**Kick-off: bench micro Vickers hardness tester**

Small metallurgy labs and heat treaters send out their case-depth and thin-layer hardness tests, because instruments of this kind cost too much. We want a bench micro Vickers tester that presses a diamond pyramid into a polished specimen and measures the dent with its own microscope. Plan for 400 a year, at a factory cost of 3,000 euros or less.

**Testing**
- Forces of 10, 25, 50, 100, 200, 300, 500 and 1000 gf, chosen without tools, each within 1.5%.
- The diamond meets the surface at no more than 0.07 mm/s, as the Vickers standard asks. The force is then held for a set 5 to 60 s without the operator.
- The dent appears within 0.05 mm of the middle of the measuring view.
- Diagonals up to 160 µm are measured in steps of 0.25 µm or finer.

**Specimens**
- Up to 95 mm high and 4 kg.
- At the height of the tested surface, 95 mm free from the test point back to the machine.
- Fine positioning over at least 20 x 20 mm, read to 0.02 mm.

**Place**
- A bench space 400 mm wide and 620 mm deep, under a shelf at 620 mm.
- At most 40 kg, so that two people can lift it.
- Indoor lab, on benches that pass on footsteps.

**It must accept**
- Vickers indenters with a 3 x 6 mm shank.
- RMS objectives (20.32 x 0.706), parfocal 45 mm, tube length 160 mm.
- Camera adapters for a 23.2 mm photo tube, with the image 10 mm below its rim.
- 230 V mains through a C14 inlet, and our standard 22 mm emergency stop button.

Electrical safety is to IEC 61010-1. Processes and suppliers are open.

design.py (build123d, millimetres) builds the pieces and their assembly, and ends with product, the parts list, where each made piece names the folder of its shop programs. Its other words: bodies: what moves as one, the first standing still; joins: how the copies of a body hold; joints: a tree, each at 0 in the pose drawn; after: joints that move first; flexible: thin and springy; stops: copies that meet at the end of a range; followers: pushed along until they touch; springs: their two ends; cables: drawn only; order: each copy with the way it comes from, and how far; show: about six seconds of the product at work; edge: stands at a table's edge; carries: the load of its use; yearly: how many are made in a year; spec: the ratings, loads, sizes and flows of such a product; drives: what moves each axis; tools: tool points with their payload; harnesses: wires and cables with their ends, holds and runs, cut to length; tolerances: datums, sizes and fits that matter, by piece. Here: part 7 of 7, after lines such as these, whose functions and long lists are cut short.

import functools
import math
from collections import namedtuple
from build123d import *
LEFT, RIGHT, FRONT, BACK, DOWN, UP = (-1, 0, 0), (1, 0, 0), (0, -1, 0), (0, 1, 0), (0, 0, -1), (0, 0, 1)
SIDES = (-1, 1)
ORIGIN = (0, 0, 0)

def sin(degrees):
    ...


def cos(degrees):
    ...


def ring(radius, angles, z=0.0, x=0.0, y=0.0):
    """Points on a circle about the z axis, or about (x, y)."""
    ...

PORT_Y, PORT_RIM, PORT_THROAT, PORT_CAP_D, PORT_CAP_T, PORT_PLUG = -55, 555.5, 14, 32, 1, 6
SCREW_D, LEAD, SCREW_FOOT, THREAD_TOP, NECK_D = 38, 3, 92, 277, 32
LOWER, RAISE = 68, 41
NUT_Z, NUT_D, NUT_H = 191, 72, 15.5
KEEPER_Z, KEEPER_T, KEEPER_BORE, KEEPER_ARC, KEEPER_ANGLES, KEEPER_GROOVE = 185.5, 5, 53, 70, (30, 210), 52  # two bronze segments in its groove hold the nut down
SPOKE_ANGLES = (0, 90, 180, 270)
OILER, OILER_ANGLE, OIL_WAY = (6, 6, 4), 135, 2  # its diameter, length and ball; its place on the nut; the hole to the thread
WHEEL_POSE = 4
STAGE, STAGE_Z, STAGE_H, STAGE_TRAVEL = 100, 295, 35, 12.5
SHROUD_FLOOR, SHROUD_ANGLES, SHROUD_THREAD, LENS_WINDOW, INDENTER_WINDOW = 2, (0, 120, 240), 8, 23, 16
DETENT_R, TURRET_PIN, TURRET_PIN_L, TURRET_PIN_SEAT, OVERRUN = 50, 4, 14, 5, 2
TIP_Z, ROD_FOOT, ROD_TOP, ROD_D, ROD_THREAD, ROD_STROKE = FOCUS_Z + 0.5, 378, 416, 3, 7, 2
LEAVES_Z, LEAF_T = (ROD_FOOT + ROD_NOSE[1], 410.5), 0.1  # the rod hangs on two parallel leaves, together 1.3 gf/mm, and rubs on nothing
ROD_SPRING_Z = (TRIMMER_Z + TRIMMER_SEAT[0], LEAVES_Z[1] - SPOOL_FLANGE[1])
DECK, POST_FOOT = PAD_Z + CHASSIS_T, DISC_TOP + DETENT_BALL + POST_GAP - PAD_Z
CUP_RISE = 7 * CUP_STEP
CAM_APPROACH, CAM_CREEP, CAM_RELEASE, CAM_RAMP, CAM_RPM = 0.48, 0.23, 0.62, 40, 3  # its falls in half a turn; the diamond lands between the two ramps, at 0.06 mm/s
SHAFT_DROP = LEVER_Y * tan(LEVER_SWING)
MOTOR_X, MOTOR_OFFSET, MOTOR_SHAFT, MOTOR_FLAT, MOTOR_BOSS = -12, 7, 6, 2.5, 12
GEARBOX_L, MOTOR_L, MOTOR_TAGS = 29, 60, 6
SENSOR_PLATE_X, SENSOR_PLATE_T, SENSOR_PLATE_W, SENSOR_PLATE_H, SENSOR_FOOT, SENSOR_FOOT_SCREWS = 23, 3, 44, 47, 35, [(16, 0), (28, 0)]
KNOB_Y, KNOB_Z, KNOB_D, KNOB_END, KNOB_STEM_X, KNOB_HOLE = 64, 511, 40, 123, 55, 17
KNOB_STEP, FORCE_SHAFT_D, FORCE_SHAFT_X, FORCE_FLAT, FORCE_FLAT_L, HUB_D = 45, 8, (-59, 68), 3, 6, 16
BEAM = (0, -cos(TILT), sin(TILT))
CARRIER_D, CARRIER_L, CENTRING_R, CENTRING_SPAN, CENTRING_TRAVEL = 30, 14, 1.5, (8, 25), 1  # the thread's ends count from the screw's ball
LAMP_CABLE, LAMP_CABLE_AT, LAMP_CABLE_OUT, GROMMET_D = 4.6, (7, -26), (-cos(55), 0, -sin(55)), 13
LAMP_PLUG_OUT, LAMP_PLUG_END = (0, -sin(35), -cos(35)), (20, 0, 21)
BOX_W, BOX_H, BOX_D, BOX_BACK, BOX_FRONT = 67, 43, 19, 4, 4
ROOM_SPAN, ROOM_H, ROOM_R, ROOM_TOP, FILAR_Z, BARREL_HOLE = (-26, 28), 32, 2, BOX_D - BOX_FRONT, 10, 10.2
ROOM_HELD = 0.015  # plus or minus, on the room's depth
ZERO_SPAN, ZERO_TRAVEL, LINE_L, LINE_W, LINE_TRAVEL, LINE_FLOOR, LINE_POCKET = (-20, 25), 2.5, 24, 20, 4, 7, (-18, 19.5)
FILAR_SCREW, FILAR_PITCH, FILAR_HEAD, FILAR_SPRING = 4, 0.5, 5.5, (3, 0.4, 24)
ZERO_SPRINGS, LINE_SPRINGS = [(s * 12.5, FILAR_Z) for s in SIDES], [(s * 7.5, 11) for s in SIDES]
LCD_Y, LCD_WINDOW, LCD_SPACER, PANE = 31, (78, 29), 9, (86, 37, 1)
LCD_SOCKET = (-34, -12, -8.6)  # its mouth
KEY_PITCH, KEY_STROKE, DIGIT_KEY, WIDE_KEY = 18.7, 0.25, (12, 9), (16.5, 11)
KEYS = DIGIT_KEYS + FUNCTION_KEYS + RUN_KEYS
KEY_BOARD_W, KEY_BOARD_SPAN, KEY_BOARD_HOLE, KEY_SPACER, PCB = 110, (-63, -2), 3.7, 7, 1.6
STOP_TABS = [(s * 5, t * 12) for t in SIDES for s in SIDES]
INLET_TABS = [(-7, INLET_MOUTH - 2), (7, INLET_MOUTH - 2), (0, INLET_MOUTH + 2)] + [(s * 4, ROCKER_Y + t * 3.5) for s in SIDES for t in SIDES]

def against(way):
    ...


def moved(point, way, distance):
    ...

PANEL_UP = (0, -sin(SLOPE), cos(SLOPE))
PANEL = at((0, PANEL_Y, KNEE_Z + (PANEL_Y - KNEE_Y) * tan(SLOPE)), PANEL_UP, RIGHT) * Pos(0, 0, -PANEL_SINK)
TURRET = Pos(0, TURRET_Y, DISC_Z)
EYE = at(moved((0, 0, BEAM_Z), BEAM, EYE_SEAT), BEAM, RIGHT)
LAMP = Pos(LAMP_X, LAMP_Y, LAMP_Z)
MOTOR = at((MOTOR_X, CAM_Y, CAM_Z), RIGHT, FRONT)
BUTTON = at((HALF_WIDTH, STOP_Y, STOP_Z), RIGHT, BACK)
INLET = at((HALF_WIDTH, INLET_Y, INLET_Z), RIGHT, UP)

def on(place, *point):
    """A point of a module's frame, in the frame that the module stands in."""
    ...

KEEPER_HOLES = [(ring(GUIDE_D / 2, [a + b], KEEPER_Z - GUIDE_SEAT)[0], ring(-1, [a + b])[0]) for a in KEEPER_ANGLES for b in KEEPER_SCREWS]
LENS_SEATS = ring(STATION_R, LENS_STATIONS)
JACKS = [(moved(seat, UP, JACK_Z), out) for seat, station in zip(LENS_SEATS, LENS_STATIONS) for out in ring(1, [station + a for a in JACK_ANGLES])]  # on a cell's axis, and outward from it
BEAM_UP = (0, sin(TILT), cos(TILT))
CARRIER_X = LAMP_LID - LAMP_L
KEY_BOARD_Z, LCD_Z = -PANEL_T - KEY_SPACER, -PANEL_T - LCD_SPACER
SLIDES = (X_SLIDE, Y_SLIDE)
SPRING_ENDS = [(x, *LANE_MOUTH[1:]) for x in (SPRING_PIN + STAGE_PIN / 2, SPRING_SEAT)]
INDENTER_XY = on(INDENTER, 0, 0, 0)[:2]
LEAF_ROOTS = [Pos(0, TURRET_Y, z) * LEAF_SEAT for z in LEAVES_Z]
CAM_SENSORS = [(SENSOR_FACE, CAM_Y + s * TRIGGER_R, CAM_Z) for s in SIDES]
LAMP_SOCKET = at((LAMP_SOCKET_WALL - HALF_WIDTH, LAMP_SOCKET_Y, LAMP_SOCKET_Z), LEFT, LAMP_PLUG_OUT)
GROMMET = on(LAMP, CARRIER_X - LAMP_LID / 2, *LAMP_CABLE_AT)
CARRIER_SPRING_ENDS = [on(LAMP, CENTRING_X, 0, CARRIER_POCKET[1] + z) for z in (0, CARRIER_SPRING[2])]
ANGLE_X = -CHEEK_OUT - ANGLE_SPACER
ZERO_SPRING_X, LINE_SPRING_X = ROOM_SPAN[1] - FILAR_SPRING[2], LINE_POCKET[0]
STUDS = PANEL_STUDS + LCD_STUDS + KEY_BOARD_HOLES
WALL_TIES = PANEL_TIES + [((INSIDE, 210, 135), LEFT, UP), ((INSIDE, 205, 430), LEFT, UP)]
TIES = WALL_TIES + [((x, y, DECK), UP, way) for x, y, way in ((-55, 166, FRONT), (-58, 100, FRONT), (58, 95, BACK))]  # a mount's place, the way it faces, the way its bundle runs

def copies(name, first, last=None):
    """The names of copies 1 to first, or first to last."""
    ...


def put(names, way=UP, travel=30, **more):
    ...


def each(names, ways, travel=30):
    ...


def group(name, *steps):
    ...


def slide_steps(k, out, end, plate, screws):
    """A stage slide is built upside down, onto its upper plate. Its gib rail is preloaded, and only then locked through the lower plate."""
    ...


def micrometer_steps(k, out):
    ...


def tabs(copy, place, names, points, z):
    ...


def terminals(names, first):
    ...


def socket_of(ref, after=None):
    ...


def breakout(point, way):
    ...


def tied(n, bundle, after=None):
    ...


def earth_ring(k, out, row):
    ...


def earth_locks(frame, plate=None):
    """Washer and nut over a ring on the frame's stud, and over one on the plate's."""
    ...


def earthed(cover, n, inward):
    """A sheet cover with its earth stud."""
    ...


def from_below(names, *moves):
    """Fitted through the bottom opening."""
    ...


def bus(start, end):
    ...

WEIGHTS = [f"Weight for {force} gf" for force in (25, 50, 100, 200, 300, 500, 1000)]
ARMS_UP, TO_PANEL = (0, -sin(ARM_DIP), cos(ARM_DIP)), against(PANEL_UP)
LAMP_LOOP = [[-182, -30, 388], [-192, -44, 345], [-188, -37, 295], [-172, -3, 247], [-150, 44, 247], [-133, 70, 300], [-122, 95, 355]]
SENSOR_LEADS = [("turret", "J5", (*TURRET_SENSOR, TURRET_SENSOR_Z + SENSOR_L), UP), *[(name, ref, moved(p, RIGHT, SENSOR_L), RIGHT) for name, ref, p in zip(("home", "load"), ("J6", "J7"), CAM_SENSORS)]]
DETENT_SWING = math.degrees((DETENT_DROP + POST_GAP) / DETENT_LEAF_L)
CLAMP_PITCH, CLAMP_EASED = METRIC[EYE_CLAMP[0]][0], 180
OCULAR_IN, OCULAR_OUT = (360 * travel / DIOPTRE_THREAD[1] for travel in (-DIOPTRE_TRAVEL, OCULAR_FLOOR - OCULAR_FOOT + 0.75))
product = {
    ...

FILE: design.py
    "stops": [
        *[{"joint": "elevation", "at": end, "between": ["Elevating screw-1", "Key screw-1"]} for end in (-LOWER, RAISE)],
        *[{"joint": f"stage {axis}", "at": s * STAGE_TRAVEL, "between": pair} for axis, pair in (("x", ["Slide pin-2", "Stage base-1"]), ("y", ["Slide pin-4", "Stage saddle-1"])) for s in SIDES],
        *[{"joint": "turret", "at": end, "between": [pin, "Detent post-1"]} for end, pin in zip((-OVERRUN, 180 + OVERRUN), copies("Turret pin", 2))],
        {"joint": "indenter", "at": -ROD_STROKE, "between": ["Indenter spool-1", "Nosepiece-1"]}, {"joint": "indenter", "at": 0, "between": ["Indenter cap-1", "Turret disc-1"]},
        *[{"joint": "force knob", "at": end, "between": ["Detent wheel-1", "Knob stop pin-1"]} for end in (0, 7 * KNOB_STEP)],
        {"joint": "ocular", "at": OCULAR_IN, "between": ["Ocular-1", "Ocular collar-1"]}, {"joint": "port cap", "at": 0, "between": ["Port cap-1", "Camera tube-1"]},
        {"joint": "turret detent", "at": DETENT_SWING, "between": ["Detent ball-1", "Detent post-1"]}, {"joint": "eyepiece clamp", "at": 0, "between": ["Clamp screw-1", "Eyepiece spigot-1"]},
        *[{"joint": "zero knob", "at": s * 360 * ZERO_TRAVEL / FILAR_PITCH, "between": [name, "Zero neck-1"]} for s, name in zip(SIDES, ("Zero screw-1", "Zero knob-1"))],
        *[{"joint": "drum", "at": s * 360 * LINE_TRAVEL / FILAR_PITCH, "between": [name, "Barrel-1"]} for s, name in zip(SIDES, ("Drum-1", "Drum screw-1"))],
    ],

    "followers": [{"joint": name, "between": [first, second], "toward": way} for name, first, second, way in (
        ("elevation", "Thrust seat washer-1", "Thrust balls-1", -1), ("stage x", "Micrometer thimble-1", "Stage base-1", -1), ("stage y", "Micrometer thimble-2", "Stage saddle-1", -1),
        ("turret detent", "Detent ball-1", "Turret disc-1", -1), ("knob detent", "Knob plunger ball-1", "Detent wheel-1", -1),
        ("lift arms", "Follower-1", "Spiral cam-1", -1), ("cup", "Upper cup pin-1", "Lift arm-1", -1),
        ("lever", "Tappet-1", "Loading cam-1", 1), ("weight shaft", "Cross pin-1", "Lever-1", -1), ("indenter", "Top ball-1", "Weight shaft-1", 1),
        *[(name.lower(), f"{name}-1", "Cup-1", -1) for name in WEIGHTS],
        ("lamp carrier", "LED carrier-1", "Centring screw-1", -1), ("zero slide", "Zero slide-1", "Zero screw-1", -1), ("line slide", "Line slide-1", "Drum screw-1", 1))],
    "springs": [
        *[{"copy": f"Stage spring-{k + 1}", "from": [upper, list(on(slide, *SPRING_ENDS[0]))], "to": [lower, list(on(slide, *SPRING_ENDS[1]))]}
          for k, (slide, lower, upper) in enumerate(zip(SLIDES, ("elevation", "stage x"), ("stage x", "stage y")))],
        {"copy": "Indenter spring-1", "from": ["turret", [*INDENTER_XY, ROD_SPRING_Z[0]]], "to": ["indenter", [*INDENTER_XY, ROD_SPRING_Z[1]]]},
        *[{"copy": name, "from": ["turret", list(root.position)], "to": ["indenter", [*INDENTER_XY, z]]} for name, root, z in zip(copies("Leaf", 2), LEAF_ROOTS, LEAVES_Z)],
        {"copy": "Carrier spring-1", "from": ["lamp carrier", list(CARRIER_SPRING_ENDS[0])], "to": ["frame", list(CARRIER_SPRING_ENDS[1])]},
        *[{"copy": f"Filar spring-{first + k}", "from": [left, list(on(EYE, x, y, z))], "to": [right, list(on(EYE, x + FILAR_SPRING[2], y, z))]}
          for first, x, places, left, right in ((1, ZERO_SPRING_X, ZERO_SPRINGS, "zero slide", "eyepiece"), (3, LINE_SPRING_X, LINE_SPRINGS, "zero slide", "line slide")) for k, (y, z) in enumerate(places)],
    ],
    "drives": [{"joint": "loading cam", "by": ["Motor-1", "Motor shaft-1"], "rated": 1, "peak": 2, "speed": 6 * CAM_RPM, "brake": False}],
    "tools": [{"on": "Stage table-1", "at": [0, 0, STAGE_Z + STAGE_H], "payload_kg": 5}],
    "carries": [{"on": ["Stage table-1"], "newtons": 60}],
    # The frame lies on its side while parts go in from below. Thread lock holds the set screws, plunger, spokes, key screw, shoe plug, spindle nut, detent post, indenter cap,
    # and the screwed spigots, tube, neck, barrel and collar.
    "order": [
        {"put": ["Frame-1"]},
        *[step for n in range(1, 5) for step in (group(f"foot {n}", {"put": [f"Foot pad-{n}"]}, put(f"Foot stud-{n}"), put(f"Sole-{n}", DOWN), put(f"Foot nut-{n}")), put(f"@foot {n}", DOWN))],
        group("elevating unit", {"put": ["Guide-1"]}, put("Elevating screw-1", UP, 110), put("Key screw-1", BACK), *[put(name, RIGHT) for name in ("Guide shoe-1", "Shoe spring-1", "Shoe plug-1")],
              *[put(f"Thrust {name}-1", UP, 140) for name in ("shaft washer", "balls", "seat washer")], put("Wiper-1", UP, 120),
              group("nut", {"put": ["Elevating nut-1"]}, put("Oiler-1", ring(1, [OILER_ANGLE + WHEEL_POSE])[0]), *each(copies("Nut keeper", 2), ring(1, KEEPER_ANGLES), 15)), put("@nut", UP, 120, lead=LEAD, at=[0, 0, NUT_Z]),
              *each(copies("Nut keeper screw", 4), [against(inward) for _, inward in KEEPER_HOLES], 15)),
        put("@elevating unit", DOWN, 290), put(copies("Guide screw", 4), DOWN, 140),
        {"put": ["Trim ring-1"], "path": [[0, 0, 145], [0, -200, 0]]}, *each(copies("Spoke", 4), ring(1, [a + WHEEL_POSE for a in SPOKE_ANGLES]), 15),

        group("panel", {"put": ["Panel-1"]}, put(copies("Panel stud", len(STUDS)), TO_PANEL), put("Key foil-1", PANEL_UP), put("Display pane-1", TO_PANEL),
              put(copies("Display spacer", 4) + copies("Key board spacer", 4), TO_PANEL), put(["Display board-1", "Display screen-1", "Display bezel-1"], TO_PANEL),
              group("keys", {"put": ["Key board-1"]}, *[put([f"Key switch-{n}", f"Key switch button-{n}"], PANEL_UP) for n in range(1, len(KEYS) + 1)]),
              put("@keys", TO_PANEL), put(copies("Panel nut", 5, 12), TO_PANEL)),
        put("@panel", PANEL_UP),
        *[from_below(copies(name, n, n + 1), moved(ORIGIN, TO_PANEL, 10), (inward, 0, 0)) for name in ("Panel washer", "Panel nut") for n, inward in ((1, 20), (3, -20))],
        put("Stop label-1", RIGHT), put(["Stop body-1", "Stop head-1"], RIGHT), *[from_below([name], (-45, 0, 0)) for name in ("Stop nut-1", "Stop contacts-1")],
        put(["Inlet-1", "Rocker-1"], RIGHT, 40), put(copies("Inlet screw", 2), RIGHT), {"put": ["Lamp socket-1"], "path": [[70, 0, 0], [0, 120, 0]]}, put("Lamp socket nut-1", LEFT),
        from_below(copies("Tie mount", 4), (50, 0, 0)), *[{"put": [f"Tie mount-{n}"], "path": [list(moved(ORIGIN, TIES[n - 1][1], 50)), [0, 120, 0]]} for n in range(5, len(WALL_TIES) + 1)],
        *[put(name, DOWN, 130) for name in ("Frame earth stud-1", "Earth toothed washer-1", "Earth nut-2")],
        group("electrics", {"put": ["Electrics plate-1"]}, put(copies("Standoff", 4) + ["Earth stud-1"], FRONT), put("Earth nut-1", BACK), put("Supply-1", BACK),
              put(copies("Supply washer", 2), FRONT), put(copies("Supply screw", 2), FRONT),
              put("Control board-1", BACK), put(copies("Board screw", 4), BACK)),
        put("@electrics", BACK, 140), put(copies("Plate screw", 4), BACK), *earth_locks(2, 1), *earth_locks(6, 5), *earth_locks(7),

        group("works", {"put": ["Chassis-1"]}, put(["Shaft bush-1", *copies("Chassis dowel", 6)]), put(copies("Tie mount", len(WALL_TIES) + 1, len(TIES))), put(copies("Cup fork", 2)), put(copies("Fork screw", 4), DOWN),
              put("Sensor-1", DOWN, 45), put("Sensor nut-1", UP, 20),
              *[put(f"Detent {name}-1", DOWN) for name in ("post", "block", "leaf", "clamp")], put(copies("Detent screw", 2), DOWN, 40), put("Detent ball-1", DOWN),
              group("housing", {"put": ["Turret housing-1"]}, put(["Turret outer ring-1", "Turret inner ring-1"], DOWN), put("Bearing spacer-1"), put("Wave washer-1"), put(["Turret outer ring-2", "Turret inner ring-2"])),
              put("@housing", DOWN), put(copies("Housing screw", 3), DOWN),
              group("turret", {"put": ["Turret disc-1"]}, put("Turret spindle-1", DOWN, 45), put(copies("Turret pin", 2) + copies("Disc dowel", 4)), put("Disc dowel-5", DOWN),
                    put(copies("Mirror holder", 2)), put(copies("Holder screw", 4)), *each(copies("Mirror", 2), (FRONT, BACK), 15)),
              put("@turret", DOWN, 45), put("Spindle washer-1"), put("Spindle nut-1"),
              group("lever", {"put": ["Pivot block-1"]}, put("Lever-1", DOWN), put("Lever pin-1", RIGHT, 45), *[put([f"Lever outer ring-{n}", f"Lever inner ring-{n}"], way) for n, way in ((1, LEFT), (2, RIGHT))]),
              put("@lever"), put(copies("Pivot screw", 2)), put("Tappet-1"), put(copies("Tappet washer", 2)), put(copies("Tappet screw", 2)),
              put("Motor bracket-1"), put(copies("Motor bracket screw", 2), UP, 60), put(["Motor-1", "Motor shaft-1"], LEFT), put(copies("Motor screw", 3), RIGHT, 15),
              group("cam", {"put": ["Loading cam-1"]}, put("Trigger pin-1", RIGHT)), put("@cam", RIGHT), put("Cam screw-1"),
              group("cam sensors", {"put": ["Sensor plate-1"]}, put(copies("Sensor", 2, 3), RIGHT, 45), put(["Sensor nut-2", "Sensor nut-4"], LEFT), put(["Sensor nut-3", "Sensor nut-5"], RIGHT, 45)),
              put("@cam sensors", UP, 50), put(copies("Sensor plate screw", 2), UP, 50),
              group("selector", {"put": ["Support block-1"]}, *each(copies("Force bush", 2), (LEFT, RIGHT)), put(["Knob plunger-1", "Knob plunger ball-1"]), put("Detent wheel-1", UP, 45), put("Spiral cam-1", UP, 45),
                    group("force shaft", {"put": ["Force shaft-1"]}, put("Magnet-1", LEFT)), put("@force shaft", RIGHT, 120), put(copies("Force shaft screw", 2)), put("Knob stop pin-1", RIGHT),
                    put(copies("Angle spacer", 2), LEFT), put("Angle sensor-1", LEFT), put(copies("Angle screw", 2), LEFT),
                    group("arms", {"put": ["Bridge-1"]}, put(copies("Lift arm", 2), DOWN), put(copies("Bridge screw", 4), ARMS_UP), put("Follower-1", ARMS_UP), put("Follower nut-1", ARMS_UP)),
                    put("@arms"), *each(copies("Arm pin", 2), (LEFT, RIGHT))),
              put("@selector", UP, 90), put(copies("Block screw", 4), UP, 90),
              group("nosepiece", {"put": ["Nosepiece-1"]}, put(copies("Objective cell", 2), DOWN), *each(copies("Jack screw", 6), [out for _, out in JACKS], 45),
                    group("trimmer", {"put": ["Force trimmer-1"]}, put("Trimmer nut-1")), put("@trimmer", DOWN), put("Indenter spring-1"), put("Indenter spool-1", UP, 35),
                    put("Leaf-2"), put("Leaf clamp-2"), put(copies("Upper leaf screw", 2)), *[put(name, DOWN) for name in ("Leaf block-1", "Leaf-1", "Leaf clamp-1")], put(copies("Lower leaf screw", 2), DOWN),
                    put("Indenter rod-1", DOWN, 40), group("cap", {"put": ["Indenter cap-1"]}, put("Top ball-1")), put("@cap")),
              put("@nosepiece", DOWN, 40), put(copies("Nosepiece screw", 4), DOWN), put("Diamond-1", DOWN), put("Diamond screw-1", LEFT),
              group("10x", {"put": ["Objective 10x-1"]}, put("Parfocal ring-1")), put("@10x", DOWN), put("Objective 40x-1", DOWN),
              put("Shroud-1", DOWN, 48), *each(copies("Shroud screw", 3), ring(1, SHROUD_ANGLES), 15)),
        put(copies("Ring dowel", 2), UP, 120), put("@works", UP, 195), put(copies("Chassis washer", 4), UP, 110), put(copies("Chassis screw", 4), UP, 120),

        {"put": ["Optical block-1"], "path": [[0, 0, 45], [0, 30, 0], [0, 0, 100]]}, put(copies("Optics screw", 4), UP, 110),
        group("lamp tube", {"put": ["Lamp tube-1"]}, put("Splitter-1", RIGHT), put("Condenser-1", LEFT)), put("@lamp tube", LEFT, 120), put("Tube screw-1", UP, 110),
        group("camera tube", {"put": ["Camera tube-1"]}, put("Splitter-2", DOWN), put("Camera lens-1", UP, 60)), put("@camera tube", UP, 130), put("Tube screw-2", RIGHT, 15),
        put("Eyepiece tube-1", BEAM, 50), put("Force knob-1", RIGHT, 55), put("Force shaft screw-3", UP, 50),
        put("Lamp house-1", LEFT, 35), put(copies("Lamp house screw", 2), LEFT, 70), group("LED", {"put": ["LED carrier-1"]}, put("LED-1", RIGHT)), put("@LED", LEFT),
        *[step for n, way in ((1, FRONT), (2, BACK)) for step in (group(f"centring {n}", {"put": [f"Centring screw-{n}"]}, put(f"Centring nut-{n}", against(way))), put(f"@centring {n}", way))],
        group("lid", {"put": ["Lamp lid-1"]}, put("Lamp grommet-1", LEFT)), put("@lid", LEFT), put(copies("Lamp lid screw", 4), LEFT), put("Carrier spring-1"), put("Carrier screw-1"), put("Lamp plug-1", LEFT),

        group("weight shaft", {"put": ["Weight shaft-1"]}, put("Weight collar-1", DOWN, 45), put("Cross pin-1", RIGHT)), put("@weight shaft", UP, 115),
        group("cup", {"put": ["Cup-1"]}, *[put([f"Lower cup pin-{n}", f"Upper cup pin-{n}"], way) for n, way in ((1, LEFT), (2, RIGHT))]), put("@cup", UP, 90),
        *[put(f"{name}-1", UP, 80) for name in WEIGHTS], put("Cup lid-1"), put(copies("Lid screw", 2)),
        put("Top cover-1"), put(copies("Cover screw", 2) + copies("Flush cover screw", 2)), put("Port cap-1"),
        # A cover's earth lock nut is tightened on its lead's ring just before the cover goes on
        earthed("Rear cover", 1, FRONT), put("@rear cover", BACK), put(copies("Rear screw", 6), BACK),
        earthed("Bottom cover", 2, UP), {"put": ["@bottom cover"], "path": [[0, 0, -9], [0, 6, 0], [-200, 0, 0]]}, put(copies("Bottom screw", 6), DOWN),

        group("stage", {"put": ["Stage table-1"]}, *slide_steps(1, LEFT, FRONT, "Stage saddle-1", "Saddle rail screw"),
              group("stage base", {"put": ["Stage base-1"]}, put("Stage spigot-1", DOWN)), *slide_steps(0, BACK, RIGHT, "@stage base", "Base rail screw"),
              *micrometer_steps(0, RIGHT), *micrometer_steps(1, FRONT)),
        {"put": ["@stage"], "path": [[0, 0, 28], [0, -200, 0]]}, put("Stage lock screw-1", LEFT),
        group("eyepiece", {"put": ["Eyepiece body-1"]},
              group("slides", {"put": ["Zero slide-1"]}, put("Reticle-1", BEAM), put(copies("Filar spring", 2), RIGHT),
                    group("line slide", {"put": ["Line slide-1"]}, put("Reticle-2", against(BEAM)), put(copies("Filar spring", 3, 4), LEFT)), put("@line slide", BEAM)),
              put("@slides", against(BEAM)), group("zero", {"put": ["Zero neck-1"]}, put("Zero screw-1", RIGHT, 40)), put("@zero", LEFT), put("Zero knob-1", LEFT), put("Zero lock screw-1", against(BEAM)),
              group("barrel", {"put": ["Barrel-1"]}, put("Drum screw-1", LEFT, 70)), put("@barrel", RIGHT), put("Scale sleeve-1", RIGHT, 35), put("Sleeve lock screw-1", against(BEAM)),
              put("Drum-1", RIGHT), put("Drum lock screw-1", BEAM),
              put("Eyepiece cover-1", against(BEAM)), put(copies("Eyepiece screw", 4), against(BEAM)), put("Eyepiece spigot-1", against(BEAM)), put("Friction ring-1", against(BEAM)),
              put("Ocular collar-1", BEAM), group("ocular", {"put": ["Ocular-1"]}, *[put(name, against(BEAM)) for name in ("Ocular lens-2", "Lens spacer-1", "Ocular lens-1", "Lens ring-1")]), put("@ocular", BEAM)),
        put("@eyepiece", BEAM, 35), put("Clamp screw-1", BEAM_UP, 12), put("Mains plug-1", RIGHT),
    ],
    "show": [
        {"light": True, "seconds": 0.1},
        {"move": {"handwheel": -360 * (RAISE - 2) / LEAD, "force knob": 3 * KNOB_STEP}, "seconds": 1.6},
        {"move": {"x micrometer": -6480, "y micrometer": 6480}, "seconds": 0.9},
        {"move": {"turret": 90}, "seconds": 0.7}, {"move": {"start key": KEY_STROKE}, "seconds": 0.1},
        {"move": {"loading cam": 360, "start key": 0}, "seconds": 1.4, "steady": True},
        {"move": {"turret": 0}, "seconds": 0.6}, {"move": {"drum": -1080}, "seconds": 0.5},
        {"move": {"eyepiece clamp": CLAMP_EASED}, "seconds": 0.2}, {"move": {"eyepiece": 90}, "seconds": 0.5}, {"move": {"eyepiece clamp": 0}, "seconds": 0.2},
    ],
    # Supplies. Mains, 230 V 0.15 A: inlet, its slow 1 A fuse and rocker, both poles of the stop button, then the 12 V 2.1 A supply.
    # Earth goes to the frame's stud, the plate's stud and the supply, and by a lead each to the rear and the bottom cover; no mains comes near the panel or the top cover.
    # 12 V to the control board and its 1.1 A resettable fuse. The board drives the motor (0.3 A, 2 A stalled) and the lamp (0.25 A, through the socket in the left wall),
    # reads the turret's sensor, the cam's two sensors and the angle sensor, and serves key board and display at 5 V.
    "harnesses": [
        {"name": "Mains", "after": "Plate screw-1",
         "ends": {"inlet": tabs("Inlet-1", INLET, ("L", "N", "PE"), INLET_TABS[:3], -32), "rocker in": tabs("Inlet-1", INLET, "LN", INLET_TABS[3::2], -32), "rocker out": tabs("Inlet-1", INLET, "LN", INLET_TABS[4::2], -32),
                  "stop in": tabs("Stop contacts-1", BUTTON, "LN", STOP_TABS[:2], -47), "stop out": tabs("Stop contacts-1", BUTTON, "LN", STOP_TABS[2:], -47),
                  "supply": terminals(("L", "N", "PE"), 0), "plate": earth_ring(0, RIGHT, BACK), "frame": earth_ring(1, BACK, DOWN), "onward": {**earth_ring(5, (-sin(45), cos(45), 0), DOWN), "after": "Earth lock nut-2"}},
         "holds": {"a": breakout((22, 165, 112), LEFT), "b": breakout((5, 120, 112), FRONT), "wall": tied(7, 4.8), "c": breakout((70, 198, 178), UP)},
         "runs": [["inlet", 42, "a"], ["rocker in", 40, "a"], ["rocker out", 42, "a"], ["a", 52, "b"], ["b", 70, "stop in"], ["b", 70, "stop out"], ["b", 65, "frame"], ["b", 70, "onward"],
                  ["a", 145, [10, 195, 105], [55, 212, 95], "wall", 50, "c"], ["c", 70, "supply"], ["c", 50, "plate"]],
         "wires": [*[[f"{core}{k}", f"{start}.{core}", f"{end}.{core}", f"0.75 mm2 {colour}", 0.15] for core, colour in (("L", "brown"), ("N", "blue"))
                     for k, (start, end) in enumerate((("inlet", "rocker in"), ("rocker out", "stop in"), ("stop out", "supply")))],
                   *[["PE", start, end, "0.75 mm2 green-yellow"] for start, end in (("inlet.PE", "frame.1"), ("onward.1", "plate.1"), ("plate.1", "supply.PE"))]]},
        {"name": "Rear cover's earth", "after": "Earth lock nut-1", "ends": {"plate": earth_ring(4, DOWN, BACK), "cover": earth_ring(2, DOWN, FRONT)},
         "runs": [["plate", 195, [42, 180, 128], [32, 222, 128], [22, 258, 160], "cover"]], "wires": [["PE", "plate.1", "cover.1", "0.75 mm2 green-yellow"]]},
        {"name": "Bottom cover's earth", "after": "Earth lock nut-6", "ends": {"frame": earth_ring(6, LEFT, DOWN), "cover": earth_ring(3, FRONT, UP)},
         "runs": [["frame", 270, [-55, 66, 105], [-55, 100, 60], [-45, 60, 36], [-10, 55, 34], "cover"]], "wires": [["PE", "frame.1", "cover.1", "0.75 mm2 green-yellow"]]},
        {"name": "12 V", "after": "Board screw-1", "ends": {"supply": terminals(("minus", "plus"), 3), "board": socket_of("J1")},
         "runs": [["supply", 130, [42, 200, 215], "board"]],
         "wires": [["VIN", "supply.plus", "board.1", "AWG22 red", 0.7], ["GND", "supply.minus", "board.2", "AWG22 black", 0.7]]},
        {"name": "Display", "after": "Panel nut-12",
         "ends": {"keys": {"board": "Key board-1", "ref": "J2"},
                  "display": {"on": "Display board-1", "by": "JST XH 4", "at": list(on(PANEL * Pos(0, LCD_Y, LCD_Z), *LCD_SOCKET)), "out": list(TO_PANEL), "row": list(RIGHT)}},
         "runs": [["keys", 80, "display"]], "wires": bus("keys", "display")},
        {"name": "Panel", "after": "Earth lock nut-5", "ends": {"board": socket_of("J8"), "keys": {"board": "Key board-1", "ref": "J1"}},
         "holds": {name: tied(n, 2.4) for n, name in enumerate(("nose", "base", "guide", "knee", "heel", "column"), 1)},
         "runs": [{"via": ["keys", 110, "nose", 91, "base", 91, "guide", 91, "knee", 130, "heel", 81, "column", 110, "board"], "cover": "ties"}], "wires": bus("board", "keys")},
        {"name": "Motor and angle sensor", "after": "Block screw-1",
         "ends": {"motor plug": socket_of("J2", "Chassis screw-1"), "angle plug": socket_of("J4", "Chassis screw-1"),
                  "motor": {"on": "Motor-1", "by": "solder", "at": list(on(MOTOR, 0, -MOTOR_OFFSET, -MOTOR_L - MOTOR_TAGS)), "out": list(LEFT), "row": list(BACK), "pitch": 22},
                  "angle": {"on": "Angle sensor-1", "by": "solder", "at": [ANGLE_X - PCB, KNOB_Y, KNOB_Z + 2], "out": list(LEFT), "row": list(BACK), "pitch": 2.54}},
         "holds": {"split": breakout((-25, 195, 395), UP), "edge": tied(9, 3.4), "fork": breakout((-55, 146, DECK + 6), FRONT), "side": tied(10, 2.4)},
         "runs": [["motor plug", 65, "split"], ["angle plug", 65, "split"], ["split", 112, [-50, 200, 452], "edge", 20, "fork"], ["fork", 72, [-83, 146, 478], "motor"], ["fork", 47, "side", 85, [-78, 70, 490], "angle"]],
         "wires": [["+12V", "motor plug.1", "motor.1", "AWG24 red", 0.3], ["MOTOR", "motor plug.2", "motor.2", "AWG24 black", 0.3], *bus("angle plug", "angle")]},
        {"name": "Sensors", "after": "Block screw-1",
         "ends": {**{f"{name} plug": socket_of(ref, "Chassis screw-1") for name, ref, _, _ in SENSOR_LEADS},
                  **{name: {"on": f"Sensor-{n}", "by": "lead", "at": list(end), "out": list(out)} for n, (name, _, end, out) in enumerate(SENSOR_LEADS, 1)}},
         "holds": {"split": breakout((52, 205, 368), (1, 0, 1)), "wall": tied(8, 6.4, "Chassis screw-1"), "fork": breakout((82, 203, 455), UP), "side": tied(11, 3)},
         "runs": [["turret plug", 70, "split"], ["home plug", 58, "split"], ["load plug", 48, "split"], ["split", 76, "wall", 25.5, "fork"],
                  ["fork", 112, [82, 170, 503], "home"], ["fork", 68, "load"], ["fork", 126, [80, 170, 470], [60, 135, 470], "side", 100, [58, 40, 492], "turret"]],
         "cables": [{"kind": "3x0.14 cable", "d": 3, "from": f"{name} plug", "to": name, "cores": [["+12V", "1", "1", "brown", 0.02], [f"SENSE{n}", "2", "2", "black", 0.01], ["GND", "3", "3", "blue", 0.02]]}
                    for n, (name, *_) in enumerate(SENSOR_LEADS, 1)]},
        {"name": "Lamp feed", "after": "Earth lock nut-5",
         "ends": {"board": socket_of("J3"), "socket": {"on": "Lamp socket-1", "by": "solder", "at": list(on(LAMP_SOCKET, 0, 0, -10)), "out": list(RIGHT), "row": list(LAMP_PLUG_OUT), "pitch": 5.4}},
         "runs": [["board", 150, [-35, 180, 400], "socket"]], "wires": [["+12V", "board.1", "socket.1", "AWG24 red", 0.25], ["LAMP", "board.2", "socket.2", "AWG24 white", 0.25]]},
        {"name": "Lamp cable", "after": "LED-1",
         "ends": {"lamp": {"on": "LED-1", "by": "solder", "at": list(on(LAMP, CARRIER_X + CARRIER_L + 1.6, 0, -8)), "out": list(RIGHT), "row": list(BACK), "pitch": 6},
                  "jacket": {"by": "strip", **breakout(moved(GROMMET, LAMP_CABLE_OUT, -8), LAMP_CABLE_OUT)},
                  "plug": {"on": "Lamp socket-1", "drawn": "Lamp plug-1", "by": "M12 2", "at": list(on(LAMP_SOCKET, *LAMP_PLUG_END)), "out": list(LAMP_PLUG_OUT), "after": "Lamp plug-1"}},
         "holds": {"grommet": {"by": "Lamp grommet-1", **breakout(GROMMET, LAMP_CABLE_OUT), "after": "@lid"}},
         "runs": [["lamp", 34, "jacket"], ["jacket", 8, "grommet", 420, *LAMP_LOOP, "plug"]],
         "cables": [{"kind": "2x0.25 silicone flex cable", "d": LAMP_CABLE, "from": "jacket", "to": "plug", "cores": [["+12V", "1", "1", "red", 0.25], ["LAMP", "2", "2", "black", 0.25]]}],
         "wires": [["+12V", "lamp.1", "jacket.1", "0.25 mm2 red", 0.25], ["LAMP", "lamp.2", "jacket.2", "0.25 mm2 black", 0.25]]},
    ],
    "tolerances": {  # the room's depth is held close for the lapped zero slide
        "Eyepiece body": {"datums": [[0, (BOX_H + ROOM_H) / 4, BOX_BACK]], "features": [{"at": [ZERO_SPAN[0], 0, ROOM_TOP], "place": ROOM_HELD}]}},
    "spec": {
        "size": [316, 555, 558],
        "grams": 30000,
        "volts": 230, "watts": 25,  # the supply's rating; about 10 W are drawn
        "work": [{"drive": "loading cam", "by": "motor", "out": "weight shaft", "travel": round(SHAFT_DROP, 1), "newtons": 9.8, "rated": 1000},
                 {"drive": "force knob", "by": "finger", "out": "cup", "travel": CUP_RISE},
                 {"drive": "handwheel", "by": "hand", "out": "elevation", "travel": LOWER + RAISE, "newtons": 100},
                 {"drive": "x micrometer", "by": "finger", "out": "stage x", "travel": 2 * STAGE_TRAVEL},
                 {"drive": "y micrometer", "by": "finger", "out": "stage y", "travel": 2 * STAGE_TRAVEL}],
        "mates": [["Frame-1", "22 hole", list(on(BUTTON, 0, 0, 0)), list(RIGHT)],
                  *[["Sensor plate-1", "sensor M8 bracket", [SENSOR_PLATE_X + SENSOR_PLATE_T, y, z], list(RIGHT)] for _, y, z in CAM_SENSORS],
                  *[[name, "RMS objective", list(on(TURRET, *seat)), list(DOWN)] for name, seat in zip(copies("Objective cell", 2), LENS_SEATS)],
                  ["Camera tube-1", "eyepiece 23.2", [0, PORT_Y, PORT_RIM], list(UP)], ["Eyepiece tube-1", "eyepiece 23.2", list(on(EYE, 0, 0, 0)), list(BEAM)]],
    },
}
